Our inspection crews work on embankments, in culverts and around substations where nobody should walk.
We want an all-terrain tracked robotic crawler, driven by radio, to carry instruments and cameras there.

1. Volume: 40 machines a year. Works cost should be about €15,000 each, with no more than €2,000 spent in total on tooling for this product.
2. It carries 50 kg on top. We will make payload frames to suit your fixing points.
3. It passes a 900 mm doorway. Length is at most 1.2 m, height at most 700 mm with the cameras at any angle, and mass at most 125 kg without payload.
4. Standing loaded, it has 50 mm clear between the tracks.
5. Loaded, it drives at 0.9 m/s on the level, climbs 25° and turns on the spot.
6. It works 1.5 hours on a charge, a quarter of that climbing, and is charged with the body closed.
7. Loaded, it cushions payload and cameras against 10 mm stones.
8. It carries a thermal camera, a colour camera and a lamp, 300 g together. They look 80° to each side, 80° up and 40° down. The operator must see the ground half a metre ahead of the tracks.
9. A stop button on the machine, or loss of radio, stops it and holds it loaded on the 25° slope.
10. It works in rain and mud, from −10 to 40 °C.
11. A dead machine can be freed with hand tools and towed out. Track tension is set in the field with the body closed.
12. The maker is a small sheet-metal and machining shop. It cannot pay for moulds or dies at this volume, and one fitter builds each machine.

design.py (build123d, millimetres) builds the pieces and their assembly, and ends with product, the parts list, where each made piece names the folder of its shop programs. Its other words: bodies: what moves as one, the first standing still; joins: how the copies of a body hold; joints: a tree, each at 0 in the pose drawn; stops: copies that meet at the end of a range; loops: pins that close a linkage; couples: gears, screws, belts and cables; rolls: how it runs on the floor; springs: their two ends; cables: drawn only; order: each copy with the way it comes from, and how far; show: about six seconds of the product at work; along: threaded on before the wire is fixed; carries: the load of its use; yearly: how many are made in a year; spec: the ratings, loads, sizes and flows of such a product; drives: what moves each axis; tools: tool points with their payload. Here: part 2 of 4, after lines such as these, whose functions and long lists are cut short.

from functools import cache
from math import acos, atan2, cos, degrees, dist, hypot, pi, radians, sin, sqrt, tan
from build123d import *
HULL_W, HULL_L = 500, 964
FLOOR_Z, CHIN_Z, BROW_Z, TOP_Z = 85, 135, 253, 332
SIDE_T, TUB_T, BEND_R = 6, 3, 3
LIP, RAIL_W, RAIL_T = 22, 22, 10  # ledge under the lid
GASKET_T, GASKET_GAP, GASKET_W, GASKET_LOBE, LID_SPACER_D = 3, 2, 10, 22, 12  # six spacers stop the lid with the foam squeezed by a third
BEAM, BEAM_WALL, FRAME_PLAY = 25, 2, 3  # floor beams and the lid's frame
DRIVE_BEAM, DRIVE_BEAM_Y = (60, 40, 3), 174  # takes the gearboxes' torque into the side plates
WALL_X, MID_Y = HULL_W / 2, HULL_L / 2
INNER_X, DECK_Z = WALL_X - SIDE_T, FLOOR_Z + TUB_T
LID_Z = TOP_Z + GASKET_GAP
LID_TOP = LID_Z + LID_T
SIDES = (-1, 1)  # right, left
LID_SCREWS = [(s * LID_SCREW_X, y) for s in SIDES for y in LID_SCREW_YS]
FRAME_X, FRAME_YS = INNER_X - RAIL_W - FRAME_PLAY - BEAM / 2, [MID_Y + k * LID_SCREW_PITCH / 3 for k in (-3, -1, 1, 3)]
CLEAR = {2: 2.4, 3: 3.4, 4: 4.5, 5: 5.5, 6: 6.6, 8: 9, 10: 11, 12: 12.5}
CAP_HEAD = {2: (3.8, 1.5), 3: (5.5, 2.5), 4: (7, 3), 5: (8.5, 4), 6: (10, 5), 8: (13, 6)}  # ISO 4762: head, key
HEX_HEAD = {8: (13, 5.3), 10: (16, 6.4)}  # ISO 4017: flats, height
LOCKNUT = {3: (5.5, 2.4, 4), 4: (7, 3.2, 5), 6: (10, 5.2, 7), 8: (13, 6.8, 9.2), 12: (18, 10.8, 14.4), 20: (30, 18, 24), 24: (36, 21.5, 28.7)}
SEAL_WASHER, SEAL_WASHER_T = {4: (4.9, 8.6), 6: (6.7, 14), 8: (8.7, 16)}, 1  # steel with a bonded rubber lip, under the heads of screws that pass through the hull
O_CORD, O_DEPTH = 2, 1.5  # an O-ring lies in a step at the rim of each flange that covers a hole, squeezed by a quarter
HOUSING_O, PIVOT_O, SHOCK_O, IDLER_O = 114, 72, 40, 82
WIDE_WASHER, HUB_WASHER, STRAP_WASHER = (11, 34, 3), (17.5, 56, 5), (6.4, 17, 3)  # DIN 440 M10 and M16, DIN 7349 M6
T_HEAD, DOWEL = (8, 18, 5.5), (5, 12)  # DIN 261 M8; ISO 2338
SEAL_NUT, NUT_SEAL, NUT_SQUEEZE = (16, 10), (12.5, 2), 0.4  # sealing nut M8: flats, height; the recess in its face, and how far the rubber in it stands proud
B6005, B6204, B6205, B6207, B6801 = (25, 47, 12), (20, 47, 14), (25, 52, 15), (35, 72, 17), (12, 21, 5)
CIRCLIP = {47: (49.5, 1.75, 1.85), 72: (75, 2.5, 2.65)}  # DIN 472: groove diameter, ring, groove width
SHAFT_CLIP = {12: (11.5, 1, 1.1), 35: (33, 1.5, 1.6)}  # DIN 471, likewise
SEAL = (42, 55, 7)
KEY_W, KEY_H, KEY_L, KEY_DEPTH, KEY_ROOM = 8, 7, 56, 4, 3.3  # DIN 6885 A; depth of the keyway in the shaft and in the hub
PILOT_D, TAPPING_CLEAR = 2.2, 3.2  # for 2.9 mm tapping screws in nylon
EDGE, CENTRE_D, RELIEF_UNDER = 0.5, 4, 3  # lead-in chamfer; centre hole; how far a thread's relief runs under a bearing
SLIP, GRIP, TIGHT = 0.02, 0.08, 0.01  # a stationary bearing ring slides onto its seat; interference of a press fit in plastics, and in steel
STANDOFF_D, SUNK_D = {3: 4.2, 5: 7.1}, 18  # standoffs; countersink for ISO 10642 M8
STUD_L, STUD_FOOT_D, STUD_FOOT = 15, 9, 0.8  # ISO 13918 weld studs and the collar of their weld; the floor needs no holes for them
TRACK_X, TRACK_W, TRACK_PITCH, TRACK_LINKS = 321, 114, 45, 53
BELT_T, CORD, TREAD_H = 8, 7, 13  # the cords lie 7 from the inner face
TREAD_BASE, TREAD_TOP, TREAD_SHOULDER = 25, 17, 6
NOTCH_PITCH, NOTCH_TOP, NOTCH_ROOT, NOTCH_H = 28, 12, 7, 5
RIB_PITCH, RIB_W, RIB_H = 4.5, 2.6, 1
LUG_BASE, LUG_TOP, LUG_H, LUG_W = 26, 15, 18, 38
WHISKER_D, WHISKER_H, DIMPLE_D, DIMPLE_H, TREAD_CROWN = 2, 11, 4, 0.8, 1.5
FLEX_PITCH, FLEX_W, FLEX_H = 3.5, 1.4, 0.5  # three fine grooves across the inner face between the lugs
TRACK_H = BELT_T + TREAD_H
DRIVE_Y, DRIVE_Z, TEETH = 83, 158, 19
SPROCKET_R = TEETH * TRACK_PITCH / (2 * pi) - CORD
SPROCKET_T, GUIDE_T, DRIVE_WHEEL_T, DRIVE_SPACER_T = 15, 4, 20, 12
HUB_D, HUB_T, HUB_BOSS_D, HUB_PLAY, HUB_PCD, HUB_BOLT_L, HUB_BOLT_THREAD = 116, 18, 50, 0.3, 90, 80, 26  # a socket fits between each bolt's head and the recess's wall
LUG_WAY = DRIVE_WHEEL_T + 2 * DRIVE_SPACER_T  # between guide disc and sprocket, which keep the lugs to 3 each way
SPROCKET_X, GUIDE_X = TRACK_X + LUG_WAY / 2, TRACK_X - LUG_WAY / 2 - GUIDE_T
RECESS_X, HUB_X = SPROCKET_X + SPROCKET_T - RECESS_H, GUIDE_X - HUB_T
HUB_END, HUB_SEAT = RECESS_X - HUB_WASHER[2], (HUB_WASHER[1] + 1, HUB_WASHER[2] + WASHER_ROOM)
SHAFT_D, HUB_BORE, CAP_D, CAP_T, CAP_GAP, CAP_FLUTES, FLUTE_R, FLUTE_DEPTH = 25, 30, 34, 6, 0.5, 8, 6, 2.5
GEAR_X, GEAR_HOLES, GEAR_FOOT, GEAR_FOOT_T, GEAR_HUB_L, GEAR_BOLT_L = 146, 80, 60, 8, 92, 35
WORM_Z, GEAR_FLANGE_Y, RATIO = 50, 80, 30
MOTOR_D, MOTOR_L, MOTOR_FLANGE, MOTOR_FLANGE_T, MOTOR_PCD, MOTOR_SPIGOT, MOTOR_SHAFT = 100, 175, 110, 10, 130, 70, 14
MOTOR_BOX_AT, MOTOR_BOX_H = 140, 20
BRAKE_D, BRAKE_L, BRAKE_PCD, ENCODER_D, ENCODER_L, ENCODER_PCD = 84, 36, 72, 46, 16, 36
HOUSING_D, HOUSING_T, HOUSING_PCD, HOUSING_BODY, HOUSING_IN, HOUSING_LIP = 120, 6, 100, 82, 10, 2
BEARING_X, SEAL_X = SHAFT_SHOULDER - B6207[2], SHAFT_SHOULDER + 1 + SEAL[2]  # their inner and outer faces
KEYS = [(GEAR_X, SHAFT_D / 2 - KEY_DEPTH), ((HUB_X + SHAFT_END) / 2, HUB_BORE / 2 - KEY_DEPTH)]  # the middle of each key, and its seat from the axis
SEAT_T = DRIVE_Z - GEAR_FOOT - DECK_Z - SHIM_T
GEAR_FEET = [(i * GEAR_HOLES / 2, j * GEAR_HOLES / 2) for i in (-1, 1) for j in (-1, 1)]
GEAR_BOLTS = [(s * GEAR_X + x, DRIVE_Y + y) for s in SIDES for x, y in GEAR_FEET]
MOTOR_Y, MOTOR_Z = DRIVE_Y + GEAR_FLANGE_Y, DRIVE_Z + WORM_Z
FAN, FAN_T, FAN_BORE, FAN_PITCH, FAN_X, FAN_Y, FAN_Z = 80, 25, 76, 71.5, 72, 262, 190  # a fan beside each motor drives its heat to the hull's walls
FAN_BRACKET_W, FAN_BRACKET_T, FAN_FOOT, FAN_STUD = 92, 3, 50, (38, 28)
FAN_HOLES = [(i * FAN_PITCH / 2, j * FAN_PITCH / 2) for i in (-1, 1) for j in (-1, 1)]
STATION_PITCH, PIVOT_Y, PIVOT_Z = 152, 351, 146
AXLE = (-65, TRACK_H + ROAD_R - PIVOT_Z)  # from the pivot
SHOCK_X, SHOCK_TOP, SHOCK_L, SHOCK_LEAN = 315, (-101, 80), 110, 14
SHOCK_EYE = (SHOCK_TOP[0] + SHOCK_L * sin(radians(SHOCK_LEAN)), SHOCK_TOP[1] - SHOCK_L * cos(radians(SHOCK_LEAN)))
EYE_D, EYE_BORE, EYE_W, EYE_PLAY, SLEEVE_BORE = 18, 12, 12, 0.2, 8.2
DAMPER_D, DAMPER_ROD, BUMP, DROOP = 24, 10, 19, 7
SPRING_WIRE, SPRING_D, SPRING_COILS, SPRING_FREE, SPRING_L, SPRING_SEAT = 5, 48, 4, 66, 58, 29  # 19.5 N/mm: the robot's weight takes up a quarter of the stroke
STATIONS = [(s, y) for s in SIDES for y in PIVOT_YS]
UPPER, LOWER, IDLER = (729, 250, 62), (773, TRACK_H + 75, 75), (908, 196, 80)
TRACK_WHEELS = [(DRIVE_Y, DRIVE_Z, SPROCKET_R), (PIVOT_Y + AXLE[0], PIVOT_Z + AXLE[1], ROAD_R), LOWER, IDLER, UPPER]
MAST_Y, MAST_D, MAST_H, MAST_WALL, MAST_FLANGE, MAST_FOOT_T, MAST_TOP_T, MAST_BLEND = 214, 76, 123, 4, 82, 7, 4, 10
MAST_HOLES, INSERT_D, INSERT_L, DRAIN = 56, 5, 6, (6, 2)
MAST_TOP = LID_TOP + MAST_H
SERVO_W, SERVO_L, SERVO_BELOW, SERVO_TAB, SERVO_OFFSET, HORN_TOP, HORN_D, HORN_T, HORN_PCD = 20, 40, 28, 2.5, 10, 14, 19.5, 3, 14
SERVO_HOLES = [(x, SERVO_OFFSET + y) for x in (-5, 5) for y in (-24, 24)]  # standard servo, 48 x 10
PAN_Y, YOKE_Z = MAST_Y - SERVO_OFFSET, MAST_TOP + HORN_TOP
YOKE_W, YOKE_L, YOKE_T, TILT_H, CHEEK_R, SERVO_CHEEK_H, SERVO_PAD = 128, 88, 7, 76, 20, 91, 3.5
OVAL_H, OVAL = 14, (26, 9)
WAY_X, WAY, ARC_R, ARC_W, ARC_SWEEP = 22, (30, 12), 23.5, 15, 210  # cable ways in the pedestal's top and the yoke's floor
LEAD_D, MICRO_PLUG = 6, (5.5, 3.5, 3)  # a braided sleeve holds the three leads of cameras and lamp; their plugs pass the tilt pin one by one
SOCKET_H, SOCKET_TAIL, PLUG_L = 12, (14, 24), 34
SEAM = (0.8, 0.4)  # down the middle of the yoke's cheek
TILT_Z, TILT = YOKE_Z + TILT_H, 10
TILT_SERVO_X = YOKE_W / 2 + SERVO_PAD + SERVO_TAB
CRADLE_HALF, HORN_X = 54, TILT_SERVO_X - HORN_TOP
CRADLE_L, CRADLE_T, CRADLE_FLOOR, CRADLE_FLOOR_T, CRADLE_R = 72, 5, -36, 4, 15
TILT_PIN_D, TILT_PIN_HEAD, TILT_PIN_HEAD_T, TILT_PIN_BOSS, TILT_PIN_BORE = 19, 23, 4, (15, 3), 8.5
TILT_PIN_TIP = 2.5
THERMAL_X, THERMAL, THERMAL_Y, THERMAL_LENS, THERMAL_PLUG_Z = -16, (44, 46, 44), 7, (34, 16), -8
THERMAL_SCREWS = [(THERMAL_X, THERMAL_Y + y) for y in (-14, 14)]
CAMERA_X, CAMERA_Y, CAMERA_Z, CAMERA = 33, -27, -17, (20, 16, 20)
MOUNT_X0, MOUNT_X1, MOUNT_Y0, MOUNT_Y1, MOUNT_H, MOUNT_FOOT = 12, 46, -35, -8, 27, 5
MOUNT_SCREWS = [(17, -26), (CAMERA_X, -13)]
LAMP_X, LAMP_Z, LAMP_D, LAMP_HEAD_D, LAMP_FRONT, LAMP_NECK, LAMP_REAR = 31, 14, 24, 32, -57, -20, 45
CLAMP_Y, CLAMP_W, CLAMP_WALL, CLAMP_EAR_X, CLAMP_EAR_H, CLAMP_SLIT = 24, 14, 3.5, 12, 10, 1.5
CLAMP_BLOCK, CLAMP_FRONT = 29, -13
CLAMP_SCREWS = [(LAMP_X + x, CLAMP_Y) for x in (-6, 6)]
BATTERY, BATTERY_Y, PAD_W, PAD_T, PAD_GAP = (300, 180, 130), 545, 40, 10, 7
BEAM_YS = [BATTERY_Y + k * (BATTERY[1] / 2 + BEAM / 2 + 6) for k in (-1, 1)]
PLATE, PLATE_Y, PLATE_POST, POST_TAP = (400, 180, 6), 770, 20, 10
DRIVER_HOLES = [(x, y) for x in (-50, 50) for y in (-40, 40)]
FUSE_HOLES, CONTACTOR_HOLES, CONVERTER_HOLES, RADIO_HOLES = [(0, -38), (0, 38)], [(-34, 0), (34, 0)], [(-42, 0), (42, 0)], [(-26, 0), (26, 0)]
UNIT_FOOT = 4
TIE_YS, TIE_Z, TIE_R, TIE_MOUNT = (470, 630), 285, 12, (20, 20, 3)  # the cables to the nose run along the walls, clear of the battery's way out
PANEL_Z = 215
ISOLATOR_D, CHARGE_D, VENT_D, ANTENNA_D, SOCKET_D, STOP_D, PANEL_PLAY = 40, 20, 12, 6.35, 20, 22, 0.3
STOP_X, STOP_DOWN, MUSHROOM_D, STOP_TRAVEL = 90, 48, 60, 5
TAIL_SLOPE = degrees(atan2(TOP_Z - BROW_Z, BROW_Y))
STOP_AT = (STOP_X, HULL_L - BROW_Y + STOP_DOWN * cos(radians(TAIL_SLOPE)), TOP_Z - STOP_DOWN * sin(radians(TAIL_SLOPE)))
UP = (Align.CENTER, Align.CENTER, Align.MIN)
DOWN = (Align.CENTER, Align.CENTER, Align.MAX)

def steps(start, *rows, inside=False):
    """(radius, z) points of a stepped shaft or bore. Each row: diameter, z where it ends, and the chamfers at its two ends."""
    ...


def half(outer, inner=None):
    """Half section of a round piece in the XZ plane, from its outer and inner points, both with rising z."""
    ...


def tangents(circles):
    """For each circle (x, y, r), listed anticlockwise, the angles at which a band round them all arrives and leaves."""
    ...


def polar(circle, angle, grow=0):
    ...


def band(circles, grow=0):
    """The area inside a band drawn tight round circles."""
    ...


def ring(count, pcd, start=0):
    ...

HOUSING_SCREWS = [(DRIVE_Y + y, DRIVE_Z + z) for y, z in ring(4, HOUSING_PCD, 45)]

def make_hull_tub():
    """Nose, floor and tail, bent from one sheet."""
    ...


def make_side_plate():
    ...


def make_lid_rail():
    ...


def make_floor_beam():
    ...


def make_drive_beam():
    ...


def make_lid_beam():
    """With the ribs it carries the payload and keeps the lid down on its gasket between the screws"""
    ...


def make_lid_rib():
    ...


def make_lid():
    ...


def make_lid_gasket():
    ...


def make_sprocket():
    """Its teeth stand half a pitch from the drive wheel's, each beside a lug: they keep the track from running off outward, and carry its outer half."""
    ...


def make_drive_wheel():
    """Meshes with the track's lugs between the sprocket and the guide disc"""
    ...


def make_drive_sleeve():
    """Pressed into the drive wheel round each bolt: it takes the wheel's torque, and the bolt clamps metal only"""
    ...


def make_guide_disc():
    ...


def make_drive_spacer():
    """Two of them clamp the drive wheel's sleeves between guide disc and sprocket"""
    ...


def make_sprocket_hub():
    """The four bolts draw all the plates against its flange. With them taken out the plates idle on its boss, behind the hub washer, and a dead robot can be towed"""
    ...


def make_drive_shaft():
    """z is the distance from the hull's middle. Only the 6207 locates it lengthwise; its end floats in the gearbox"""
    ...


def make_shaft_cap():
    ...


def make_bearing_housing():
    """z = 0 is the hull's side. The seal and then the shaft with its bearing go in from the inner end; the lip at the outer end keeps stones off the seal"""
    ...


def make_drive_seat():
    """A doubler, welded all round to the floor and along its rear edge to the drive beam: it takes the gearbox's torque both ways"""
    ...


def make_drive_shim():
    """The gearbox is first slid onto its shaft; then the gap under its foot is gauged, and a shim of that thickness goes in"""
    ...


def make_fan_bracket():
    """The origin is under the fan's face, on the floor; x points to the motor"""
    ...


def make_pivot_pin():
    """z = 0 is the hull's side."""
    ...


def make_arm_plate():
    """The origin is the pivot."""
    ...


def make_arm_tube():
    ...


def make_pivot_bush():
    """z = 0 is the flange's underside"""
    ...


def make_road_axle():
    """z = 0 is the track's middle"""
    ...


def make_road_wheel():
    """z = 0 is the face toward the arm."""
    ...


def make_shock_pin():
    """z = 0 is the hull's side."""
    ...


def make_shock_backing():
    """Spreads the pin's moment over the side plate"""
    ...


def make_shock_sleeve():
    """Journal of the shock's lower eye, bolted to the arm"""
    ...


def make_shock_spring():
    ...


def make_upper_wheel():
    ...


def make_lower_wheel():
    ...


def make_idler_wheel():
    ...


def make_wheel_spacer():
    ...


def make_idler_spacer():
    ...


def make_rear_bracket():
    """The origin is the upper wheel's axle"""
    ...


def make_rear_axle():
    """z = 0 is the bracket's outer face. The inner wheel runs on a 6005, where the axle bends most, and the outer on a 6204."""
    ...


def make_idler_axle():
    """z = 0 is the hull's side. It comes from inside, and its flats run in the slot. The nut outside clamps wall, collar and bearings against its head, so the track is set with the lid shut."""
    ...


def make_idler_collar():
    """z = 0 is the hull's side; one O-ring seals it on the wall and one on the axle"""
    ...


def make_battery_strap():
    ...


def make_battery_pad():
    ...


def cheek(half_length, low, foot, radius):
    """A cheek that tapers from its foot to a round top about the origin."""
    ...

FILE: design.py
def make_yoke():
    """The origin is on the pan axis, at the underside."""
    outer = YOKE_W / 2
    with BuildPart() as yoke:
        Box(YOKE_W, YOKE_L, YOKE_T, align=UP)
        with BuildSketch(Plane.YZ.offset(-outer)):
            with Locations((0, TILT_H)):
                add(cheek(YOKE_L / 2, -TILT_H, 2 * YOKE_T - TILT_H, CHEEK_R))
        extrude(amount=YOKE_T)
        with BuildSketch(Plane.YZ.offset(outer)) as housing:
            Rectangle(YOKE_L, SERVO_CHEEK_H, align=(Align.CENTER, Align.MIN))
            fillet(housing.vertices().group_by(Axis.Y)[-1], 4)
        extrude(amount=-YOKE_T)
        fillet(yoke.edges().filter_by(Axis.Y).group_by(Axis.Z)[0], 4)
        with BuildSketch(Plane.YZ.offset(outer)):
            with Locations((-SERVO_OFFSET, TILT_H)):
                RectangleRounded(SERVO_L + 18, SERVO_W + 6, 2)
        extrude(amount=SERVO_PAD)
        with BuildSketch(Plane.YZ):
            with Locations((-SERVO_OFFSET, TILT_H)):
                Rectangle(SERVO_L + 0.6, SERVO_W + 0.6)
            with Locations(*[(-y, TILT_H + x) for x, y in SERVO_HOLES]):
                Circle(PILOT_D / 2)
        extrude(amount=YOKE_W, mode=Mode.SUBTRACT)
        with BuildSketch(Plane.YZ):
            with Locations((0, TILT_H)):
                Circle(TILT_PIN_D / 2)
            with Locations((0, OVAL_H)):
                SlotOverall(*OVAL)
        extrude(amount=-YOKE_W, mode=Mode.SUBTRACT)
        with Locations((-outer, 0, OVAL_H)):
            Box(2 * SEAM[1], SEAM[0], TILT_H - OVAL_H - TILT_PIN_HEAD / 2, align=UP, mode=Mode.SUBTRACT)
        with BuildSketch(Plane.YZ):  # for the tilt servo's lead
            with Locations((WAY_X, OVAL_H)):
                Circle(4)
        extrude(amount=YOKE_W, mode=Mode.SUBTRACT)
        with BuildSketch():
            with Locations(*ring(4, HORN_PCD)):
                Circle(CLEAR[3] / 2)
            with BuildLine(mode=Mode.PRIVATE) as way:  # the yoke pans round the rising cables, over its whole range
                CenterArc((0, 0), ARC_R, 180 - ARC_SWEEP / 2, ARC_SWEEP)
            SlotArc(way.edge(), ARC_W)
        extrude(amount=YOKE_T, mode=Mode.SUBTRACT)
    return yoke.part


def make_cradle():
    """The origin is on the tilt axis."""
    low = CRADLE_FLOOR - CRADLE_FLOOR_T
    with BuildPart() as cradle:
        with BuildSketch(Plane.YZ):
            add(cheek(CRADLE_L / 2, low, CRADLE_FLOOR + 2, CRADLE_R))
        extrude(amount=CRADLE_HALF, both=True)
        with Locations((0, 0, CRADLE_FLOOR)):
            Box(2 * (CRADLE_HALF - CRADLE_T), 2 * CRADLE_L, CRADLE_L, align=UP, mode=Mode.SUBTRACT)
        fillet(cradle.edges().filter_by(Axis.Y).group_by(Axis.Z)[0], 3)
        with BuildSketch(Plane.YZ):  # seat of the 6801 bearing; the horn's screws are driven through it before pin and bearing go in
            Circle((B6801[1] - GRIP) / 2)
        extrude(amount=-CRADLE_HALF, mode=Mode.SUBTRACT)
        with BuildSketch(Plane.YZ.offset(CRADLE_HALF)):  # pad for the servo's horn
            Circle(CRADLE_R - 3)
        extrude(amount=HORN_X - CRADLE_HALF)
        with BuildSketch(Plane.YZ):
            with Locations(*ring(4, HORN_PCD)):
                Circle(CLEAR[3] / 2)
        extrude(amount=HORN_X, mode=Mode.SUBTRACT)
        with BuildSketch(Plane.XY.offset(low)):
            with Locations(*THERMAL_SCREWS, *MOUNT_SCREWS, *CLAMP_SCREWS):
                Circle(CLEAR[3] / 2)
        extrude(amount=CRADLE_FLOOR_T, mode=Mode.SUBTRACT)
    return cradle.part


def make_tilt_pin():
    """Hollow for the head's leads; z = 0 is the yoke's outer face."""
    shoulder, (groove, _, width), seat = CRADLE_HALF - YOKE_W / 2, SHAFT_CLIP[B6801[0]], B6801[0] - SLIP
    clip, top = shoulder - B6801[2], TILT_PIN_HEAD_T + TILT_PIN_BOSS[1]
    with BuildPart() as pin:
        revolve(half(steps(clip - TILT_PIN_TIP, (seat, clip - width, 0.3, 0), (groove, clip), (seat, shoulder), (B6801[0] + 2.5, -YOKE_T), (TILT_PIN_D + GRIP, 0, EDGE, 0),
                           (TILT_PIN_HEAD, TILT_PIN_HEAD_T, 0, 1.5), (TILT_PIN_BOSS[0], top, 0, EDGE)),
                     steps(clip - TILT_PIN_TIP, (TILT_PIN_BORE, top, EDGE, EDGE), inside=True)))
    return pin.part


def make_camera_mount():
    """In the cradle's coordinates."""
    middle = ((MOUNT_X0 + MOUNT_X1) / 2, (MOUNT_Y0 + MOUNT_Y1) / 2)
    with BuildPart() as mount:
        with BuildSketch(Plane.XY.offset(CRADLE_FLOOR)):
            with Locations(middle):
                RectangleRounded(MOUNT_X1 - MOUNT_X0, MOUNT_Y1 - MOUNT_Y0, 3)
        extrude(amount=MOUNT_H)
        chamfer(mount.edges().group_by(Axis.Z)[-1], 1)
        with BuildSketch(Plane.XY.offset(CRADLE_FLOOR)):
            with Locations((middle[0] - 1, middle[1])):
                RectangleRounded(MOUNT_X1 - MOUNT_X0 + 6, MOUNT_Y1 - MOUNT_Y0 + 2, 2)
        extrude(amount=MOUNT_FOOT)
        with Locations((CAMERA_X, middle[1], CAMERA_Z - CAMERA[2] / 2)):
            Box(CAMERA[0] + 0.4, MOUNT_Y1 - MOUNT_Y0, MOUNT_H, align=UP, mode=Mode.SUBTRACT)
        with Locations(*[(x, y, CRADLE_FLOOR + MOUNT_H) for x, y in MOUNT_SCREWS]):
            CounterBoreHole(CLEAR[3] / 2, 3.1, MOUNT_H - MOUNT_FOOT)
        with BuildSketch(Plane.YZ.offset(CAMERA_X)):
            with Locations((CAMERA_Y - 5, CAMERA_Z)):
                Circle(CLEAR[2] / 2)
        extrude(amount=MOUNT_H, both=True, mode=Mode.SUBTRACT)
    return mount.part


def make_lamp_clamp():
    """A square sleeve behind the lamp's head, in the cradle's coordinates."""
    with BuildPart() as clamp:
        with BuildSketch(Plane.XZ.offset(-CLAMP_FRONT)):
            with Locations((LAMP_X, LAMP_Z)):
                RectangleRounded(CLAMP_BLOCK, CLAMP_BLOCK, 3)
                Circle(LAMP_D / 2 + 0.05, mode=Mode.SUBTRACT)
                Rectangle(LAMP_X, CLAMP_SLIT, align=(Align.MAX, Align.CENTER), mode=Mode.SUBTRACT)
        extrude(amount=CLAMP_FRONT - CLAMP_Y + CLAMP_W / 2)
        with BuildSketch(Plane.XZ.offset(-CLAMP_Y)):
            with Locations((LAMP_X, LAMP_Z)):
                Circle(LAMP_D / 2 + CLAMP_WALL)
                Rectangle(LAMP_D - 2, LAMP_Z - CRADLE_FLOOR, align=(Align.CENTER, Align.MAX))
                Rectangle(LAMP_X - CLAMP_EAR_X + 4.5, CLAMP_EAR_H, align=(Align.MAX, Align.CENTER))
                Circle(LAMP_D / 2 + 0.05, mode=Mode.SUBTRACT)
                Rectangle(LAMP_X, CLAMP_SLIT, align=(Align.MAX, Align.CENTER), mode=Mode.SUBTRACT)
            with Locations((LAMP_X, CRADLE_FLOOR + 22)):
                SlotOverall(20, 12, rotation=90, mode=Mode.SUBTRACT)
        extrude(amount=CLAMP_W / 2, both=True)
        with Locations((CLAMP_EAR_X, CLAMP_Y, LAMP_Z)):
            Hole(CLEAR[3] / 2)
        with Locations(*[(x, y, CRADLE_FLOOR) for x, y in CLAMP_SCREWS]):
            Cylinder(PILOT_D / 2, 10.5, align=UP, mode=Mode.SUBTRACT)
    return clamp.part


# ================================================================ bought: track and shocks
def track_places():
    """Where each pitch of the track lies: y, z on its inner face, and the angle of the outward normal. The first lies half a pitch past the sprocket's foremost tooth."""
    angles, runs = tangents(TRACK_WHEELS), []
    for k, (wheel, (a, b)) in enumerate(zip(TRACK_WHEELS, angles)):
        runs.append(((wheel[2] + CORD) * (b - a), wheel, a, b, None))
        ahead = polar(TRACK_WHEELS[(k + 1) % len(angles)], b)
        runs.append((dist(polar(wheel, b), ahead), wheel, b, b, ahead))
    length = sum(run[0] for run in runs)

    def place(s):
        s = (s + (pi - angles[0][0]) % (2 * pi) * (SPROCKET_R + CORD)) % length
        for run, wheel, a, b, ahead in runs:
            if s <= run:
                angle = a + (b - a) * s / run
                start = polar(wheel, angle)
                return (*([p + (q - p) * s / run for p, q in zip(start, ahead)] if ahead else start), degrees(angle))
            s -= run

    return place, length / TRACK_LINKS


def make_track():
    """Built across z, like the plates; x and y are the robot's y and z."""
    place, pitch = track_places()
    spot = lambda s: Location((*place(s)[:2], 0), (0, 0, place(s)[2]))
    with BuildPart() as cleat:
        with BuildSketch():
            Polygon((2, -TREAD_BASE / 2), (BELT_T, -TREAD_BASE / 2), (TRACK_H - TREAD_CROWN, -TREAD_TOP / 2), (TRACK_H, -TREAD_TOP / 4), (TRACK_H, TREAD_TOP / 4),
                    (TRACK_H - TREAD_CROWN, TREAD_TOP / 2), (BELT_T, TREAD_BASE / 2), (2, TREAD_BASE / 2), align=None)
        extrude(amount=TRACK_W / 2, both=True)
        with BuildSketch(Plane.XZ):
            with Locations(*[(TRACK_H, k * NOTCH_PITCH) for k in (-1, 0, 1)]):
                Polygon((0, -NOTCH_TOP / 2), (0, NOTCH_TOP / 2), (-NOTCH_H, NOTCH_ROOT / 2), (-NOTCH_H, -NOTCH_ROOT / 2), align=None)
            for s in SIDES:
                Polygon((TRACK_H, s * TRACK_W / 2), (TRACK_H, s * (TRACK_W / 2 - TREAD_SHOULDER)), (TRACK_H - TREAD_SHOULDER, s * TRACK_W / 2), align=None)
        extrude(amount=TREAD_BASE, both=True, mode=Mode.SUBTRACT)
        with BuildSketch(Plane.YZ.offset(2)):
            Rectangle(LUG_BASE - 1, LUG_W)
        with BuildSketch(Plane.YZ.offset(-LUG_H)):
            Rectangle(LUG_TOP, LUG_W - 6)
        loft()
    vents = [(0, k * NOTCH_PITCH) for k in (-1.5, -0.5, 0.5, 1.5)]
    with BuildPart() as whiskered:
        add(cleat.part)
        with BuildSketch(Plane.YZ.offset(TRACK_H)):
            with Locations(*vents):
                Circle(WHISKER_D / 2)
        extrude(amount=WHISKER_H)
    with BuildPart() as dimpled:
        add(cleat.part)
        with BuildSketch(Plane.YZ.offset(TRACK_H)):
            with Locations(*vents):
                Circle(DIMPLE_D / 2)
        extrude(amount=-DIMPLE_H, mode=Mode.SUBTRACT)
    with BuildPart() as track:
        with BuildSketch():
            add(band(TRACK_WHEELS, BELT_T))
            with Locations(*[spot(k * pitch + (j - 1.5) * RIB_PITCH) for k in range(TRACK_LINKS) for j in range(4)]):
                with Locations((BELT_T, 0)):
                    Rectangle(2 * RIB_H, RIB_W)
            add(band(TRACK_WHEELS), mode=Mode.SUBTRACT)
            with Locations(*[spot(k * pitch + j * FLEX_PITCH) for k in range(TRACK_LINKS) for j in (-1, 0, 1)]):
                Rectangle(2 * FLEX_H, FLEX_W, mode=Mode.SUBTRACT)
        extrude(amount=TRACK_W / 2, both=True)
        places = [(k + 0.5) * pitch for k in range(TRACK_LINKS)]
        add([spot(s) * (whiskered if 75 < place(s)[2] % 360 < 115 else dimpled).part for s in places])
    return track.part


def make_shock_body():
    """z runs from the lower eye to the upper; the eyes lie along x."""
    top = SPRING_SEAT + SPRING_L - 2 - BUMP
    with BuildPart() as body:
        revolve(half([(5.5, 6), (5.5, 9), (DAMPER_D / 2, 14), (DAMPER_D / 2, top)], [(0, 6), (0, 20), (8, 20), (8, top - 8), (DAMPER_ROD / 2 + 0.05, top - 8), (DAMPER_ROD / 2 + 0.05, top)]))
        Cylinder(EYE_D / 2, EYE_W, rotation=(0, 90, 0))
        Cylinder(EYE_BORE / 2, EYE_W, rotation=(0, 90, 0), mode=Mode.SUBTRACT)
    return body.part


def make_shock_rod():
    seat = SPRING_SEAT + SPRING_L
    piston = seat - 2 - BUMP - 8 - DROOP
    with BuildPart() as rod:
        revolve(half(steps(piston - 6, (15.9, piston), (DAMPER_ROD, seat - 2), (SPRING_D - 2 * SPRING_WIRE - 1, seat), (SPRING_D + 2, seat + 4, 0, 1)) + [(10, seat + 5)]))
        with BuildSketch(Plane.YZ):
            Polygon((-14, seat + 3), (14, seat + 3), (EYE_D / 2 - 1, SHOCK_L - 4), (1 - EYE_D / 2, SHOCK_L - 4), align=None)
            with Locations((0, SHOCK_L)):
                Circle(EYE_D / 2)
                Circle(EYE_BORE / 2, mode=Mode.SUBTRACT)
        extrude(amount=EYE_W / 2, both=True)
    return rod.part


def make_preload_ring():
    with BuildPart() as nut:
        revolve(half(steps(SPRING_SEAT - 7, (SPRING_D, SPRING_SEAT, 1, 0), (SPRING_D - 2 * SPRING_WIRE - 1, SPRING_SEAT + 3)), steps(SPRING_SEAT - 7, (DAMPER_D, SPRING_SEAT + 3))))
        with Locations((0, 0, SPRING_SEAT - 7)):
            with PolarLocations(SPRING_D / 2, 8, start_angle=22.5):
                Cylinder(3, 7, align=UP, mode=Mode.SUBTRACT)
    return nut.part


# ================================================================ bought: drive units; z is the motor's axis, from its flange toward the brake
def make_gearbox_housing():
    """The origin is on the output axis; x, y and z are the robot's."""
    with BuildPart() as housing:
        with Locations((0, 0, -GEAR_FOOT)):
            Box(62, 2 * GEAR_FOOT - 4, GEAR_FOOT + WORM_Z + 30, align=UP)
        fillet(housing.edges().filter_by(Axis.X).group_by(Axis.Z)[-1], 14)
        with BuildSketch(Plane.XY.offset(-GEAR_FOOT)):
            RectangleRounded(GEAR_HOLES + 20, GEAR_HOLES + 24, 6)
            with Locations(*GEAR_FEET):
                Circle(CLEAR[8] / 2, mode=Mode.SUBTRACT)
        extrude(amount=GEAR_FOOT_T)
        Cylinder(30, GEAR_HUB_L - 6, rotation=(0, 90, 0))
        with BuildSketch(Plane.XZ.offset(-GEAR_FLANGE_Y)):
            with Locations((0, WORM_Z)):
                RectangleRounded(MOTOR_FLANGE, MOTOR_FLANGE, 8)
                with Locations(*ring(4, MOTOR_PCD, 45)):
                    Circle(3, mode=Mode.SUBTRACT)
        extrude(amount=12)
        with Locations((0, GEAR_FLANGE_Y, WORM_Z)):
            Cylinder(30, 30, rotation=(90, 0, 0), align=UP)
            Cylinder(MOTOR_SPIGOT / 2, 4, rotation=(90, 0, 0), align=UP, mode=Mode.SUBTRACT)
            Cylinder(12.55, 130, rotation=(90, 0, 0), align=UP, mode=Mode.SUBTRACT)
        Cylinder(44, 34, rotation=(0, 90, 0), mode=Mode.SUBTRACT)
        Cylinder(20.05, GEAR_HUB_L, rotation=(0, 90, 0), mode=Mode.SUBTRACT)
    return housing.part


def make_gearbox_wheel():
    with BuildPart() as wheel:
        revolve(half(steps(-GEAR_HUB_L / 2, (40, -16.9), (48, -10), (74.8, 10), (48, 16.9), (40, GEAR_HUB_L / 2)), steps(-GEAR_HUB_L / 2, (SHAFT_D, GEAR_HUB_L / 2, EDGE, EDGE), inside=True)))
        Box(SHAFT_D / 2 + KEY_ROOM, KEY_W, GEAR_HUB_L, align=(Align.MIN, Align.CENTER, Align.CENTER), mode=Mode.SUBTRACT)
    return wheel.part


def make_gearbox_worm():
    with BuildPart() as worm:
        revolve(half(steps(-129.9, (25, -4.5)), [(0, -129.9), (0, -36), (MOTOR_SHAFT / 2, -36), (MOTOR_SHAFT / 2, -4.5)]))
        with Locations((0, 0, -36)):
            Box(9.3, 5, 32, align=(Align.MIN, Align.CENTER, Align.MIN), mode=Mode.SUBTRACT)
    return worm.part


def make_motor_stator():
    with BuildPart() as stator:
        revolve(half(steps(-3, (MOTOR_SPIGOT - 0.05, 0, EDGE, 0), (MOTOR_D, MOTOR_L, 0, 2))))
        with BuildSketch():
            RectangleRounded(MOTOR_FLANGE, MOTOR_FLANGE, 8)
            with Locations(*ring(4, MOTOR_PCD, 45)):
                Circle(CLEAR[6] / 2, mode=Mode.SUBTRACT)
        extrude(amount=MOTOR_FLANGE_T)
        with Locations((0, MOTOR_D / 2 - 5, MOTOR_BOX_AT)):
            Box(40, MOTOR_BOX_H + 5, 44, align=(Align.CENTER, Align.MIN, Align.CENTER))
        revolve(half(steps(-3, (17.1, 15), (68, MOTOR_L - 15), (12.1, MOTOR_L))), mode=Mode.SUBTRACT)
        with Locations(*[(x, y, MOTOR_L) for x, y in ring(3, BRAKE_PCD, 90)]):
            Cylinder(2, 12, align=DOWN, mode=Mode.SUBTRACT)
    return stator.part


def make_motor_rotor():
    with BuildPart() as rotor:
        revolve(half(steps(-34, (MOTOR_SHAFT - SLIP, -4, EDGE, 0), (17, 15.1), (66, 120), (38, MOTOR_L - 15.1), (12, MOTOR_L + BRAKE_L - 2), (6, MOTOR_L + BRAKE_L + 10))))
        with Locations((0, 0, -32)):  # its key, DIN 6885 5 x 5
            Box(9, 5, 25, align=(Align.MIN, Align.CENTER, Align.MIN))
    return rotor.part


def make_brake_body():
    with BuildPart() as brake:
        revolve(half(steps(0, (BRAKE_D, BRAKE_L, 0, 1)), steps(0, (26, 3), (62, 11), (26, BRAKE_L))))
        with Locations(*ring(3, BRAKE_PCD, 90)):
            Hole(CLEAR[4] / 2)
        with Locations(*[(x, y, BRAKE_L) for x, y in ring(2, ENCODER_PCD)]):
            Cylinder(1.5, 8, align=DOWN, mode=Mode.SUBTRACT)
    return brake.part


def make_brake_disc():
    with BuildPart() as disc:
        revolve(half(steps(1, (24, 3.1), (60, 10.9), (24, 18)), steps(1, (12, 18))))
    return disc.part


def make_encoder_body():
    with BuildPart() as body:
        revolve(half(steps(0, (ENCODER_D, ENCODER_L, 0, 1)), [(3.2, 0), (3.2, 2), (13, 2), (13, 12), (0, 12), (0, ENCODER_L)]))
        with Locations(*ring(2, ENCODER_PCD)):
            Hole(CLEAR[3] / 2)
    return body.part


def make_encoder_wheel():
    with BuildPart() as wheel:
        revolve(half(steps(2.2, (25, 9)), steps(2.2, (6, 9))))
    return wheel.part


def make_fan():
    with BuildPart() as fan:
        with BuildSketch():
            RectangleRounded(FAN, FAN, 4)
            Circle(FAN_BORE / 2, mode=Mode.SUBTRACT)
            Circle(16)
            with Locations(*FAN_HOLES):
                Circle(CLEAR[4] / 2, mode=Mode.SUBTRACT)
        extrude(amount=FAN_T)
        with PolarLocations(0, 2):
            Box(FAN - 1, 4, 3, align=UP)
    return fan.part


# ================================================================ bought: electrics
def foot(width, length, holes):
    """Mounting foot of a unit on the electronics plate."""
    with BuildSketch() as outline:
        RectangleRounded(width, length, 3)
        with Locations(*holes):
            Circle(CLEAR[4] / 2, mode=Mode.SUBTRACT)
    return outline.sketch


BATTERY_POLES = {"plus": (-110, 0), "minus": (-60, 0), "charge": (-10, 0), "sense": (40, 0)}
DRIVER_POLES = {name: (k * 14, -33) for k, name in enumerate(("right", "plus", "minus", "left"), -1)}
DRIVER_SIGNAL, FUSE_STUDS, CONTACTOR_STUDS, COIL_SOCKET = (20, 36), [(0, -20), (0, 20)], [(-14, 0), (14, 0)], (0, -18)
CONVERTER_POLES, ISOLATOR_STUDS, RECEIVER_W, VIDEO_W = [(-28, 12), (-28, -12), (28, 0)], [(10, 0), (-10, 0)], 32, 40
POLE_H, DRIVER_H, FUSE_H, CONTACTOR_H, CONVERTER_H, RADIO_H = 14, 20, 30, 70, 32, 18


def make_battery():
    with BuildPart() as battery:
        Box(*BATTERY, align=UP)
        fillet(battery.edges().filter_by(Axis.Z), 8)
        chamfer(battery.edges().group_by(Axis.Z)[-1], 3)
        with Locations(*[(x, y, BATTERY[2]) for x, y in BATTERY_POLES.values()]):  # keyed sockets
            Box(22, 18, POLE_H, align=UP)
    return battery.part


def make_motor_driver():
    with BuildPart() as driver:
        extrude(foot(110, 90, DRIVER_HOLES), amount=UNIT_FOOT)
        Box(86, 84, 10, align=UP)
        with Locations((0, 2)):
            with GridLocations(8, 0, 11, 1):  # heat sink
                Box(2.5, 48, 34, align=UP)
        with Locations(*DRIVER_POLES.values(), DRIVER_SIGNAL):  # screw terminals and signal socket
            Box(12, 12, DRIVER_H, align=UP)
    return driver.part


def make_fuse_holder():
    with BuildPart() as holder:
        extrude(foot(28, 88, FUSE_HOLES), amount=UNIT_FOOT)
        Box(28, 62, FUSE_H - 10, align=UP)
        with Locations(*FUSE_STUDS):
            Cylinder(5, FUSE_H, align=UP)
    return holder.part


def make_contactor():
    with BuildPart() as contactor:
        extrude(foot(80, 30, CONTACTOR_HOLES), amount=UNIT_FOOT)
        Cylinder(27, CONTACTOR_H - 14, align=UP)
        with Locations(*CONTACTOR_STUDS):
            Cylinder(5, CONTACTOR_H, align=UP)
        with Locations(COIL_SOCKET):  # coil socket
            Box(10, 8, CONTACTOR_H - 8, align=UP)
    return contactor.part


def make_converter():
    with BuildPart() as converter:
        extrude(foot(96, 40, CONVERTER_HOLES), amount=UNIT_FOOT)
        Box(70, 66, CONVERTER_H - 8, align=UP)
        with GridLocations(0, 8, 1, 8):
            Box(40, 2.5, CONVERTER_H, align=UP)
        with Locations(*CONVERTER_POLES):
            Box(10, 12, CONVERTER_H, align=UP)
    return converter.part


def make_servo_supply():
    with BuildPart() as supply:
        extrude(foot(28, 88, FUSE_HOLES), amount=UNIT_FOOT)
        Box(28, 62, FUSE_H - 8, align=UP)
        with Locations(*FUSE_STUDS):  # keyed sockets
            Box(14, 10, FUSE_H, align=UP)
    return supply.part


def radio(width):
    with BuildPart() as unit:
        extrude(foot(62, 20, RADIO_HOLES), amount=UNIT_FOOT)
        Box(42, width, RADIO_H - 4, align=UP)
        with Locations((0, 8 - width / 2)):
            Box(18, 6, RADIO_H, align=UP)
        with Locations((0, width / 2 - 6)):  # SMA socket
            Cylinder(3.2, RADIO_H, align=UP)
    return unit.part


def make_receiver():
    return radio(RECEIVER_W)


def make_video_transmitter():
    return radio(VIDEO_W)


def panel_unit(*rows, start, bore=None):
    """A round unit that goes through a wall from outside; z = 0 is the wall's outer face."""
    with BuildPart() as unit:
        revolve(half(steps(start, *rows), bore))
    return unit.part


def make_stop_body():
    return panel_unit((STOP_D - 2, -16), (STOP_D, 0), (30, 20, 0, 1), start=-40, bore=[(0, -40), (0, 0), *steps(0, (20.1, STOP_TRAVEL + 3), (16.1, 20))])


def make_stop_mushroom():
    rim = MUSHROOM_D / 2
    with BuildPart() as knob:
        with BuildSketch(Plane.XZ):
            with BuildLine():
                Polyline((0, 60), (0, STOP_TRAVEL), (10, STOP_TRAVEL), (10, STOP_TRAVEL + 3), (8, STOP_TRAVEL + 3), (8, 26), (14, 26), (14, 34), (rim - 2, 39), (rim, 41), (rim, 52), (rim - 2, 55))
                TangentArc((0, 60), (rim - 2, 55), tangent=(1, 0))
            make_face()
        revolve()
    return knob.part


def make_isolator_body():
    with BuildPart() as body:
        add(panel_unit((ISOLATOR_D - 2, -16), (ISOLATOR_D, 0), (56, 8, 0, 2), start=-36, bore=[(0, -36), (0, 0), *steps(0, (22.1, 3), (16.1, 8))]))
        with Locations(*[(x, y, -36) for x, y in ISOLATOR_STUDS]):
            Cylinder(5, 14, align=DOWN)
    return body.part


def make_isolator_knob():
    with BuildPart() as knob:
        revolve(half(steps(0.1, (22, 2.9), (16, 8.2), (40, 13, 0, 1))))
        with BuildSketch(Plane.XY.offset(12)):
            SlotOverall(46, 10)
        extrude(amount=14)
    return knob.part


def make_charge_socket():
    return panel_unit((CHARGE_D - 2, -12), (CHARGE_D, 0), (28, 12, 0, 2), start=-22)


def make_mast_socket():
    """The head's leads are potted into its top; its contacts face down, under the lid."""
    return panel_unit((SOCKET_D - 2, -SOCKET_TAIL[0]), (SOCKET_D, 0), (26, 3), (22, SOCKET_H, 0, 1), start=-SOCKET_TAIL[1])


def make_mast_plug():
    """z = 0 is the mouth of its coupling ring."""
    with BuildPart() as plug:
        revolve(half(steps(0, (24, 14, EDGE, EDGE), (20, PLUG_L, 0, 2)), steps(0, (SOCKET_D - 2, SOCKET_TAIL[1] - SOCKET_TAIL[0])) + [(0, SOCKET_TAIL[1] - SOCKET_TAIL[0]), (0, PLUG_L)]))
    return plug.part


def make_vent():
    return panel_unit((VENT_D, 0), (17, 6, 0, 2), start=-10)


def make_antenna():
    return panel_unit((ANTENNA_D, 0), (10, 10), (9, 30, 0, 2), start=-10)


def panel_nut(d, flats, height):
    with BuildPart() as nut:
        with BuildSketch():
            RegularPolygon(flats / 2, 6, major_radius=False)
            Circle(d / 2, mode=Mode.SUBTRACT)
        extrude(amount=height)
    return nut.part


# ================================================================ bought: head
def make_servo_case():
    """Standard servo; the origin is on the output axis, under the tabs."""
    with BuildPart() as case:
        with BuildSketch(Plane.XY.offset(-SERVO_BELOW)):
            with Locations((0, SERVO_OFFSET)):
                RectangleRounded(SERVO_W, SERVO_L, 1.5)
        extrude(amount=SERVO_BELOW + HORN_TOP - HORN_T - 1)
        with BuildSketch(Plane.XY.offset(-SERVO_BELOW + 6)):  # cooling grooves
            with Locations((-SERVO_W / 2, SERVO_OFFSET), (SERVO_W / 2, SERVO_OFFSET)):
                with GridLocations(0, 6, 1, 5):
                    Rectangle(1.6, 2.5)
        extrude(amount=16, mode=Mode.SUBTRACT)
        with BuildSketch():
            with Locations((0, SERVO_OFFSET)):
                RectangleRounded(SERVO_W, SERVO_L + 15, 1.5)
            with Locations(*SERVO_HOLES):
                Circle(TAPPING_CLEAR / 2, mode=Mode.SUBTRACT)
        extrude(amount=SERVO_TAB)
        with Locations((0, SERVO_OFFSET, -SERVO_BELOW)):  # the case's four screws
            with GridLocations(SERVO_W - 6, SERVO_L - 6, 2, 2):
                Cylinder(1.8, 1, align=UP, mode=Mode.SUBTRACT)
        revolve(half(steps(0, (10.1, 4), (6.05, HORN_TOP))), mode=Mode.SUBTRACT)
    return case.part


def make_servo_horn():
    with BuildPart() as horn:
        revolve(half(steps(0.05, (10, 3.95), (6, HORN_TOP - HORN_T), (HORN_D, HORN_TOP))))
        with Locations(*[(x, y, HORN_TOP) for x, y in ring(4, HORN_PCD)]):
            Cylinder(1.5, HORN_T, align=DOWN, mode=Mode.SUBTRACT)
    return horn.part


def lens(d, length):
    """Half section of a lens barrel with its bezel and front glass, from z = 0."""
    return half([(0.42 * d, 0), (0.42 * d, 0.3 * length), *steps(0.3 * length, (d, length, 0.5, 0.8)), (0.38 * d, length), (0.34 * d, length - 2), (0.22 * d, length - 2.5), (0.15 * d, length - 1.4), (0, length - 1)])

def make_thermal_camera():
    """z is the line of sight and y is up; the origin is the middle of the body."""
    width, length, height = THERMAL
    with BuildPart() as camera:
        with BuildSketch():
            RectangleRounded(width, height, 12)
        extrude(amount=length / 2, both=True)
        chamfer(camera.edges().group_by(Axis.Z)[-1], 1.5)
        revolve(Pos(0, 0, length / 2) * lens(*THERMAL_LENS))
        with Locations((0, height / 2, length / 2 - 8)):  # status window
            Box(10, 1.2, 5, mode=Mode.SUBTRACT)
        with Locations((0, THERMAL_PLUG_Z - CRADLE_FLOOR - height / 2, -length / 2)):
            Box(*MICRO_PLUG, align=DOWN)
        with Locations(*[(0, -height / 2, THERMAL_Y - y) for _, y in THERMAL_SCREWS]):
            Cylinder(1.5, 7, rotation=(-90, 0, 0), align=UP, mode=Mode.SUBTRACT)
    return camera.part


def make_colour_camera():
    width, length, height = CAMERA
    with BuildPart() as camera:
        with BuildSketch():
            RectangleRounded(width, height, 2)
        extrude(amount=length / 2, both=True)
        revolve(Pos(0, 0, length / 2) * lens(20, 9))
        with Locations((0, 0, -length / 2)):
            Box(*MICRO_PLUG, align=DOWN)
        with Locations((0, 0, 5)):
            Cylinder(1, width, rotation=(0, 90, 0), mode=Mode.SUBTRACT)
    return camera.part


def make_lamp():
    """z is the beam."""
    front, neck, radius = -LAMP_FRONT, -LAMP_NECK, LAMP_HEAD_D / 2
    with BuildPart() as lamp:
        revolve(half(steps(-LAMP_REAR, (LAMP_D, neck - 5, 2, 0)) + steps(neck, (LAMP_HEAD_D - 1, neck + 8), (LAMP_HEAD_D - 3, neck + 9.5), (LAMP_HEAD_D - 1, front - 12), (LAMP_HEAD_D, front, 0.5, 1))
                     + [(radius - 3, front), (radius - 4, front - 3), (8, front - 5), (5, front - 2.5), (0, front - 1.5)]))
        with Locations((0, 0, neck)):
            with PolarLocations(radius, 8):
                Cylinder(1.5, 22, align=UP, mode=Mode.SUBTRACT)
        with Locations((0, 0, -LAMP_REAR)):
            Box(*MICRO_PLUG, align=DOWN)
    return lamp.part


# ================================================================ bought: fasteners, bearings, seals
def shank(m, length):
    return steps(-length, (m, 0, min(0.6, 0.12 * m), 0))


def hexagon(flats, height):
    """A hexagon with chamfered corners, from z = 0."""
    tip, edge = flats / sqrt(3), 0.062 * flats
    with BuildPart() as body:
        with BuildSketch():
            RegularPolygon(tip, 6)
        extrude(amount=height)
        revolve(half([(flats / 2 - 0.01, 0), (tip + 0.01, edge), (tip + 0.01, height - edge), (flats / 2 - 0.01, height)]), mode=Mode.INTERSECT)
    return body.part


def socket_screw(outline, key, top, depth):
    with BuildPart() as screw:
        revolve(half(outline))
        with BuildSketch(Plane.XY.offset(top)):
            RegularPolygon(key / 2, 6, major_radius=False)
        extrude(amount=-depth, mode=Mode.SUBTRACT)
    return screw.part


@cache
def cap_screw(m, length):
    return socket_screw(shank(m, length) + steps(0, (CAP_HEAD[m][0], m, 0, 0.05 * CAP_HEAD[m][0])), CAP_HEAD[m][1], m, 0.55 * m)


def make_gearbox_bolt():
    """Its hammer head swings against the gearbox's wall, so it needs no tool under the nose."""
    with BuildPart() as bolt:
        Box(*T_HEAD, align=UP)
        revolve(half(shank(8, GEAR_BOLT_L)))
    return bolt.part


def make_gearbox_nut():
    with BuildPart() as nut:
        add(hexagon(*SEAL_NUT))
        Hole(4)
        Cylinder(NUT_SEAL[0] / 2, NUT_SEAL[1], align=UP, mode=Mode.SUBTRACT)
    return nut.part


def make_nut_seal():
    """Moulded into the nut's face; it presses both on the floor and into the bolt's thread."""
    with BuildPart() as seal:
        revolve(half(steps(-NUT_SQUEEZE, (NUT_SEAL[0], NUT_SEAL[1])), steps(-NUT_SQUEEZE, (8 - 2 * NUT_SQUEEZE, NUT_SEAL[1]))))
    return seal.part


def make_cap_screw():
    return socket_screw([(3.2, -25), (4, -24.2), (4, -4.96), (8.96, 0)], 5, 0, 3.5)


@cache
def tapping_screw(length):
    with BuildPart() as screw:
        revolve(half([(0.3, -length), (1.45, 2.3 - length), (1.45, 0), (2.75, 0), (2.75, 1.4), (1.8, 2.4)]))
        with Locations((0, 0, 2.4)):
            Box(2.8, 0.6, 1.3, align=DOWN, mode=Mode.SUBTRACT)
            Box(0.6, 2.8, 1.3, align=DOWN, mode=Mode.SUBTRACT)
    return screw.part


@cache
def hex_bolt(m, length):
    with BuildPart() as bolt:
        add(hexagon(*HEX_HEAD[m]))
        revolve(half(shank(m, length)))
    return bolt.part


@cache
def locknut(m):
    flats, height, top = LOCKNUT[m]
    with BuildPart() as nut:
        add(hexagon(flats, height))
        revolve(half([(0.47 * flats, height), (0.47 * flats, (height + top) / 2), (0.4 * flats, top)]))
        Hole(m / 2)
    return nut.part


@cache
def washer(bore, d, thickness):
    with BuildPart() as disc:
        revolve(half(steps(0, (d, thickness)), steps(0, (bore, thickness))))
    return disc.part


def seal_washer(m):
    return washer(*SEAL_WASHER[m], SEAL_WASHER_T)


@cache
def o_ring(bore):
    with BuildPart() as torus:
        Torus((bore + O_CORD) / 2, O_CORD / 2)
    return torus.part


def inner_ring(bore, d, width):
    return washer(bore, bore + 0.32 * (d - bore), width)


@cache
def outer_ring(bore, d, width):
    race = 0.32 * (d - bore)
    with BuildPart() as outer:
        revolve(half(steps(0, (d, width)), steps(0, (d - race, 0.3), (bore + race + 0.1, width - 0.3), (d - race, width))))
    return outer.part


@cache
def circlip(d):
    groove, thickness, _ = CIRCLIP[d]
    with BuildPart() as clip:
        with BuildSketch():
            Circle(groove / 2)
            Circle(groove / 2 - 4.4, mode=Mode.SUBTRACT)
            Rectangle(d, 9, align=(Align.MIN, Align.CENTER), mode=Mode.SUBTRACT)
        extrude(amount=thickness)
    return clip.part


def shaft_clip(d):
    groove, thickness, _ = SHAFT_CLIP[d]
    with BuildPart() as clip:
        with BuildSketch():
            Circle(groove / 2 + 0.6 + d / 10)
            Circle(groove / 2, mode=Mode.SUBTRACT)
            Rectangle(d, 2, align=(Align.MIN, Align.CENTER), mode=Mode.SUBTRACT)
        extrude(amount=thickness)
    return clip.part


def make_shaft_seal():
    """Its open side and sprung lip are at z = 0, and face the weather; the second lip is at its back, with grease between the two."""
    bore, d, width = SEAL
    lips = [(bore / 2 + 2, 1), (bore / 2, 2), (bore / 2 + 1, 4.5), (bore / 2, width - 0.5), (bore / 2, width)]
    with BuildPart() as seal:
        revolve(half(steps(0, (d, width)), [(d / 2 - 2, 0), (d / 2 - 2, width - 2), (bore / 2 + 2.5, width - 2), *lips]))
    return seal.part


def make_key():
    """The origin is the middle of its underside."""
    with BuildPart() as key:
        with BuildSketch(Plane.YZ):
            SlotOverall(KEY_L, KEY_W, rotation=90)
        extrude(amount=KEY_H)
    return key.part


def make_dowel():
    with BuildPart() as dowel:
        revolve(half(steps(0, (*DOWEL, EDGE, EDGE))))
    return dowel.part


def make_insert():
    with BuildPart() as insert:
        revolve(half(steps(-INSERT_L, (INSERT_D, 0)), steps(-INSERT_L, (4, 0))))
    return insert.part


def make_stud():
    with BuildPart() as stud:
        revolve(half(steps(0, (STUD_FOOT_D, STUD_FOOT), (6, STUD_L, 0, 0.6))))
    return stud.part


def make_plate_standoff():
    with BuildPart() as standoff:
        revolve(half(steps(0, (STUD_FOOT_D, STUD_FOOT), (STANDOFF_D[5], PLATE_POST)), [(0, 0), (0, PLATE_POST - POST_TAP), *steps(PLATE_POST - POST_TAP, (5, PLATE_POST))]))
    return standoff.part


def make_cable_tie():
    """z = 0 is the wall."""
    with BuildPart() as tie:
        Box(*TIE_MOUNT, align=UP)
        with BuildSketch(Plane.YZ):
            with Locations((0, TIE_MOUNT[2] + TIE_R)):
                Circle(TIE_R + 1.2)
                Circle(TIE_R + 0.1, mode=Mode.SUBTRACT)
        extrude(amount=2.4, both=True)
    return tie.part


# ================================================================ placing
def out(s, x, y, z, turn=0):
    """On side s at x from the middle, with the piece's z pointing outward and its x to the tail."""
    return Plane((s * x, y, z), (0, 1, 0), (s, 0, 0)).location * Rot(0, 0, turn)


def into(s, x, y, z):
    """The same with the piece's z pointing inward."""
    return Plane((s * x, y, z), (0, 1, 0), (-s, 0, 0)).location


def flat(s, x, thickness, y=0, z=0):
    """A plate drawn in the robot's y and z, with its inner face at x on side s."""
    return out(1, x if s > 0 else -x - thickness, y, z)


def shock(s, y):
    return Pos(s * SHOCK_X, y + SHOCK_EYE[0], PIVOT_Z + SHOCK_EYE[1]) * Rot(SHOCK_LEAN, 0, 0)


def road(s, y, way, x):
    """On a station's axle, x from the track's middle toward its inner (way -1) or outer wheel."""
    return (out if way > 0 else into)(s, TRACK_X + way * x, y + AXLE[0], PIVOT_Z + AXLE[1])


def motor(s, along=0):
    return Plane((s * GEAR_X, MOTOR_Y + along, MOTOR_Z), (-1, 0, 0), (0, 1, 0)).location


def tail(x, z=PANEL_Z):
    return Plane((x, HULL_L, z), (-1, 0, 0), (0, 1, 0)).location


FLIP = Rot(180, 0, 0)
STOP_PLACE = Pos(*STOP_AT) * Rot(-TAIL_SLOPE, 0, 0)
SOCKET_PLACE = Pos(0, MAST_Y, LID_TOP)
PAN_PLACE, YOKE_PLACE = Pos(0, PAN_Y, MAST_TOP), Pos(0, PAN_Y, YOKE_Z)
TILT_SERVO = Plane((TILT_SERVO_X, PAN_Y, TILT_Z), (0, 0, -1), (-1, 0, 0)).location
HEAD = Pos(0, PAN_Y, TILT_Z) * Rot(-TILT, 0, 0)
AHEAD = Rot(90, 0, 0)
ROAD_WHEELS = [(s, y, way) for s, y in STATIONS for way in (-1, 1)]
REAR_WHEELS = [(s, *wheel[:2]) for s in SIDES for wheel in (UPPER, LOWER)]
PAIR = ((into, -1), (out, 1))  # the inner and the outer wheel

if __name__ == "__main__":
    side_plate, lid_rail, floor_beam, track = make_side_plate(), make_lid_rail(), make_floor_beam(), make_track()
    sprocket, drive_wheel, guide_disc, hub, shaft, cap = make_sprocket(), make_drive_wheel(), make_guide_disc(), make_sprocket_hub(), make_drive_shaft(), make_shaft_cap()
    housing, drive_spacer, seat, seal, key = make_bearing_housing(), make_drive_spacer(), make_drive_seat(), make_shaft_seal(), make_key()
    gear_housing, gear_wheel, worm, stator, rotor = make_gearbox_housing(), make_gearbox_wheel(), make_gearbox_worm(), make_motor_stator(), make_motor_rotor()
    brake, brake_disc, encoder, encoder_wheel = make_brake_body(), make_brake_disc(), make_encoder_body(), make_encoder_wheel()
    pivot, arm_plate, arm_tube, bush, road_axle, road_wheel = make_pivot_pin(), make_arm_plate(), make_arm_tube(), make_pivot_bush(), make_road_axle(), make_road_wheel()
    shock_pin, sleeve, spring, shock_body, shock_rod, preload = make_shock_pin(), make_shock_sleeve(), make_shock_spring(), make_shock_body(), make_shock_rod(), make_preload_ring()
    bracket, rear_axle, upper, lower, wheel_spacer = make_rear_bracket(), make_rear_axle(), make_upper_wheel(), make_lower_wheel(), make_wheel_spacer()
    idler, idler_axle, idler_spacer, collar = make_idler_wheel(), make_idler_axle(), make_idler_spacer(), make_idler_collar()
    strap, stud, insert, antenna, antenna_nut = make_battery_strap(), make_stud(), make_insert(), make_antenna(), panel_nut(ANTENNA_D, 8, 2)
    servo, horn, sunk_screw, dowel = make_servo_case(), make_servo_horn(), make_cap_screw(), make_dowel()
    gear_bolt, gear_nut, nut_seal, fan, fan_bracket = make_gearbox_bolt(), make_gearbox_nut(), make_nut_seal(), make_fan(), make_fan_bracket()
    lid_beam, lid_rib, shim, backing, drive_sleeve = make_lid_beam(), make_lid_rib(), make_drive_shim(), make_shock_backing(), make_drive_sleeve()
    pad, standoff, fuse_holder, tie = make_battery_pad(), make_plate_standoff(), make_fuse_holder(), make_cable_tie()
    drive, idle = (DRIVE_Y, DRIVE_Z), IDLER[:2]
    assembly = Compound(children=[
        Location() * make_hull_tub(),  # Hull tub-1
        *[flat(s, INNER_X, SIDE_T) * side_plate for s in SIDES],  # Side plate
        *[Pos(s * (INNER_X - RAIL_W / 2), MID_Y, TOP_Z - RAIL_T) * Rot(0, 0, 90 - 90 * s) * lid_rail for s in SIDES],  # Lid rail
        *[Pos(0, y, DECK_Z + BEAM / 2) * floor_beam for y in BEAM_YS],  # Floor beam
        Pos(0, DRIVE_BEAM_Y, DECK_Z + DRIVE_BEAM[1] / 2) * make_drive_beam(),  # Drive beam-1
        Pos(0, 0, TOP_Z) * make_lid_gasket(),  # Lid gasket-1
        *[Pos(x, y, TOP_Z) * washer(CLEAR[6], LID_SPACER_D, GASKET_GAP) for x, y in LID_SCREWS],  # Lid spacer
        Pos(0, 0, LID_Z) * make_lid(),  # Lid-1
        *[Pos(s * FRAME_X, MID_Y, LID_Z - BEAM / 2) * Rot(0, 0, 90) * lid_beam for s in SIDES],  # Lid beam
        *[Pos(0, y, LID_Z - BEAM / 2) * lid_rib for y in FRAME_YS],  # Lid rib
        *[Pos(x, y, LID_TOP) * seal_washer(6) for x, y in LID_SCREWS],  # Lid washer
        *[Pos(x, y, LID_TOP + SEAL_WASHER_T) * cap_screw(6, 16) for x, y in LID_SCREWS],  # Lid screw
        *[out(1, s * TRACK_X, 0, 0) * track for s in SIDES],  # Track
        *[out(s, SPROCKET_X, *drive) * sprocket for s in SIDES],  # Sprocket
        *[out(s, TRACK_X - DRIVE_WHEEL_T / 2, *drive) * drive_wheel for s in SIDES],  # Drive wheel
        *[out(s, TRACK_X - DRIVE_WHEEL_T / 2, *drive) * Pos(*p) * drive_sleeve for s in SIDES for p in ring(4, HUB_PCD, 45)],  # Drive sleeve
        *[out(s, GUIDE_X, *drive) * guide_disc for s in SIDES],  # Guide disc
        *[out(s, TRACK_X + x, *drive) * drive_spacer for s in SIDES for x in (-LUG_WAY / 2, DRIVE_WHEEL_T / 2)],  # Drive spacer
        *[out(s, HUB_X, *drive) * hub for s in SIDES],  # Sprocket hub
        *[out(s, RECESS_X, *drive) * Pos(*p) * hex_bolt(10, HUB_BOLT_L) for s in SIDES for p in ring(4, HUB_PCD, 45)],  # Sprocket bolt
        *[out(s, 0, *drive) * shaft for s in SIDES],  # Drive shaft
        *[out(s, x, *drive) * Pos(floor, 0) * key for s in SIDES for x, floor in KEYS],  # Key
        *[out(s, HUB_END, *drive) * washer(*HUB_WASHER) for s in SIDES],  # Hub washer
        *[out(s, RECESS_X, *drive) * cap for s in SIDES],  # Shaft cap
        *[out(s, RECESS_X + CAP_T, *drive) * sunk_screw for s in SIDES],  # Cap screw
        *[out(s, WALL_X, *drive) * housing for s in SIDES],  # Bearing housing
        *[out(s, WALL_X + O_DEPTH / 2, *drive) * o_ring(HOUSING_O) for s in SIDES],  # Housing O-ring
        *[out(s, WALL_X + HOUSING_T, *p) * seal_washer(8) for s in SIDES for p in HOUSING_SCREWS],  # Housing washer
        *[out(s, WALL_X + HOUSING_T + SEAL_WASHER_T, *p) * cap_screw(8, 25) for s in SIDES for p in HOUSING_SCREWS],  # Housing screw
        *[into(s, INNER_X, *p) * locknut(8) for s in SIDES for p in HOUSING_SCREWS],  # Housing nut
        *[into(s, SEAL_X, *drive) * seal for s in SIDES],  # Shaft seal
        *[out(s, BEARING_X, *drive) * inner_ring(*B6207) for s in SIDES],  # Shaft bearing inner ring
        *[out(s, BEARING_X, *drive) * outer_ring(*B6207) for s in SIDES],  # Shaft bearing outer ring
        *[into(s, BEARING_X, *drive) * shaft_clip(B6207[0]) for s in SIDES],  # Shaft circlip
        *[into(s, BEARING_X, *drive) * circlip(B6207[1]) for s in SIDES],  # Housing circlip
        *[Pos(s * GEAR_X, DRIVE_Y, DECK_Z) * seat for s in SIDES],  # Drive seat
        *[Pos(s * GEAR_X, DRIVE_Y, DECK_Z + SEAT_T) * shim for s in SIDES],  # Drive shim
        *[Pos(s * GEAR_X, *drive) * gear_housing for s in SIDES],  # Gearbox housing
        *[out(s, GEAR_X, *drive) * gear_wheel for s in SIDES],  # Gearbox wheel
        *[motor(s) * worm for s in SIDES],  # Gearbox worm
        *[Pos(x, y, DRIVE_Z - GEAR_FOOT + GEAR_FOOT_T) * gear_bolt for x, y in GEAR_BOLTS],  # Gearbox bolt
        *[Pos(x, y, FLOOR_Z) * FLIP * gear_nut for x, y in GEAR_BOLTS],  # Gearbox nut
        *[Pos(x, y, FLOOR_Z) * FLIP * nut_seal for x, y in GEAR_BOLTS],  # Gearbox nut seal
        *[motor(s) * stator for s in SIDES],  # Motor stator
        *[motor(s) * rotor for s in SIDES],  # Motor rotor
        *[motor(s, MOTOR_FLANGE_T) * Pos(*p) * cap_screw(6, 20) for s in SIDES for p in ring(4, MOTOR_PCD, 45)],  # Motor screw
        *[motor(s, MOTOR_L) * brake for s in SIDES],  # Brake body
        *[motor(s, MOTOR_L) * brake_disc for s in SIDES],  # Brake disc
        *[motor(s, MOTOR_L + BRAKE_L) * Pos(*p) * cap_screw(4, 45) for s in SIDES for p in ring(3, BRAKE_PCD, 90)],  # Brake screw
        *[motor(s, MOTOR_L + BRAKE_L) * encoder for s in SIDES],  # Encoder body
        *[motor(s, MOTOR_L + BRAKE_L) * encoder_wheel for s in SIDES],  # Encoder wheel
        *[motor(s, MOTOR_L + BRAKE_L + ENCODER_L) * Pos(*p) * cap_screw(3, 20) for s in SIDES for p in ring(2, ENCODER_PCD)],  # Encoder screw
        *[Pos(s * FAN_X, FAN_Y, DECK_Z) * Rot(0, 0, 90 - 90 * s) * fan_bracket for s in SIDES],  # Fan bracket
        *[into(s, FAN_X, FAN_Y, FAN_Z) * fan for s in SIDES],  # Fan
        *[into(s, FAN_X - FAN_T, FAN_Y + y, FAN_Z + z) * cap_screw(4, 35) for s in SIDES for y, z in FAN_HOLES],  # Fan screw
        *[out(s, FAN_X + FAN_BRACKET_T, FAN_Y + y, FAN_Z + z) * locknut(4) for s in SIDES for y, z in FAN_HOLES],  # Fan nut
        *[out(s, WALL_X, y, PIVOT_Z, 90 * s) * pivot for s, y in STATIONS],  # Pivot pin
        *[out(s, WALL_X + O_DEPTH / 2, y, PIVOT_Z) * o_ring(PIVOT_O) for s, y in STATIONS],  # Pivot O-ring
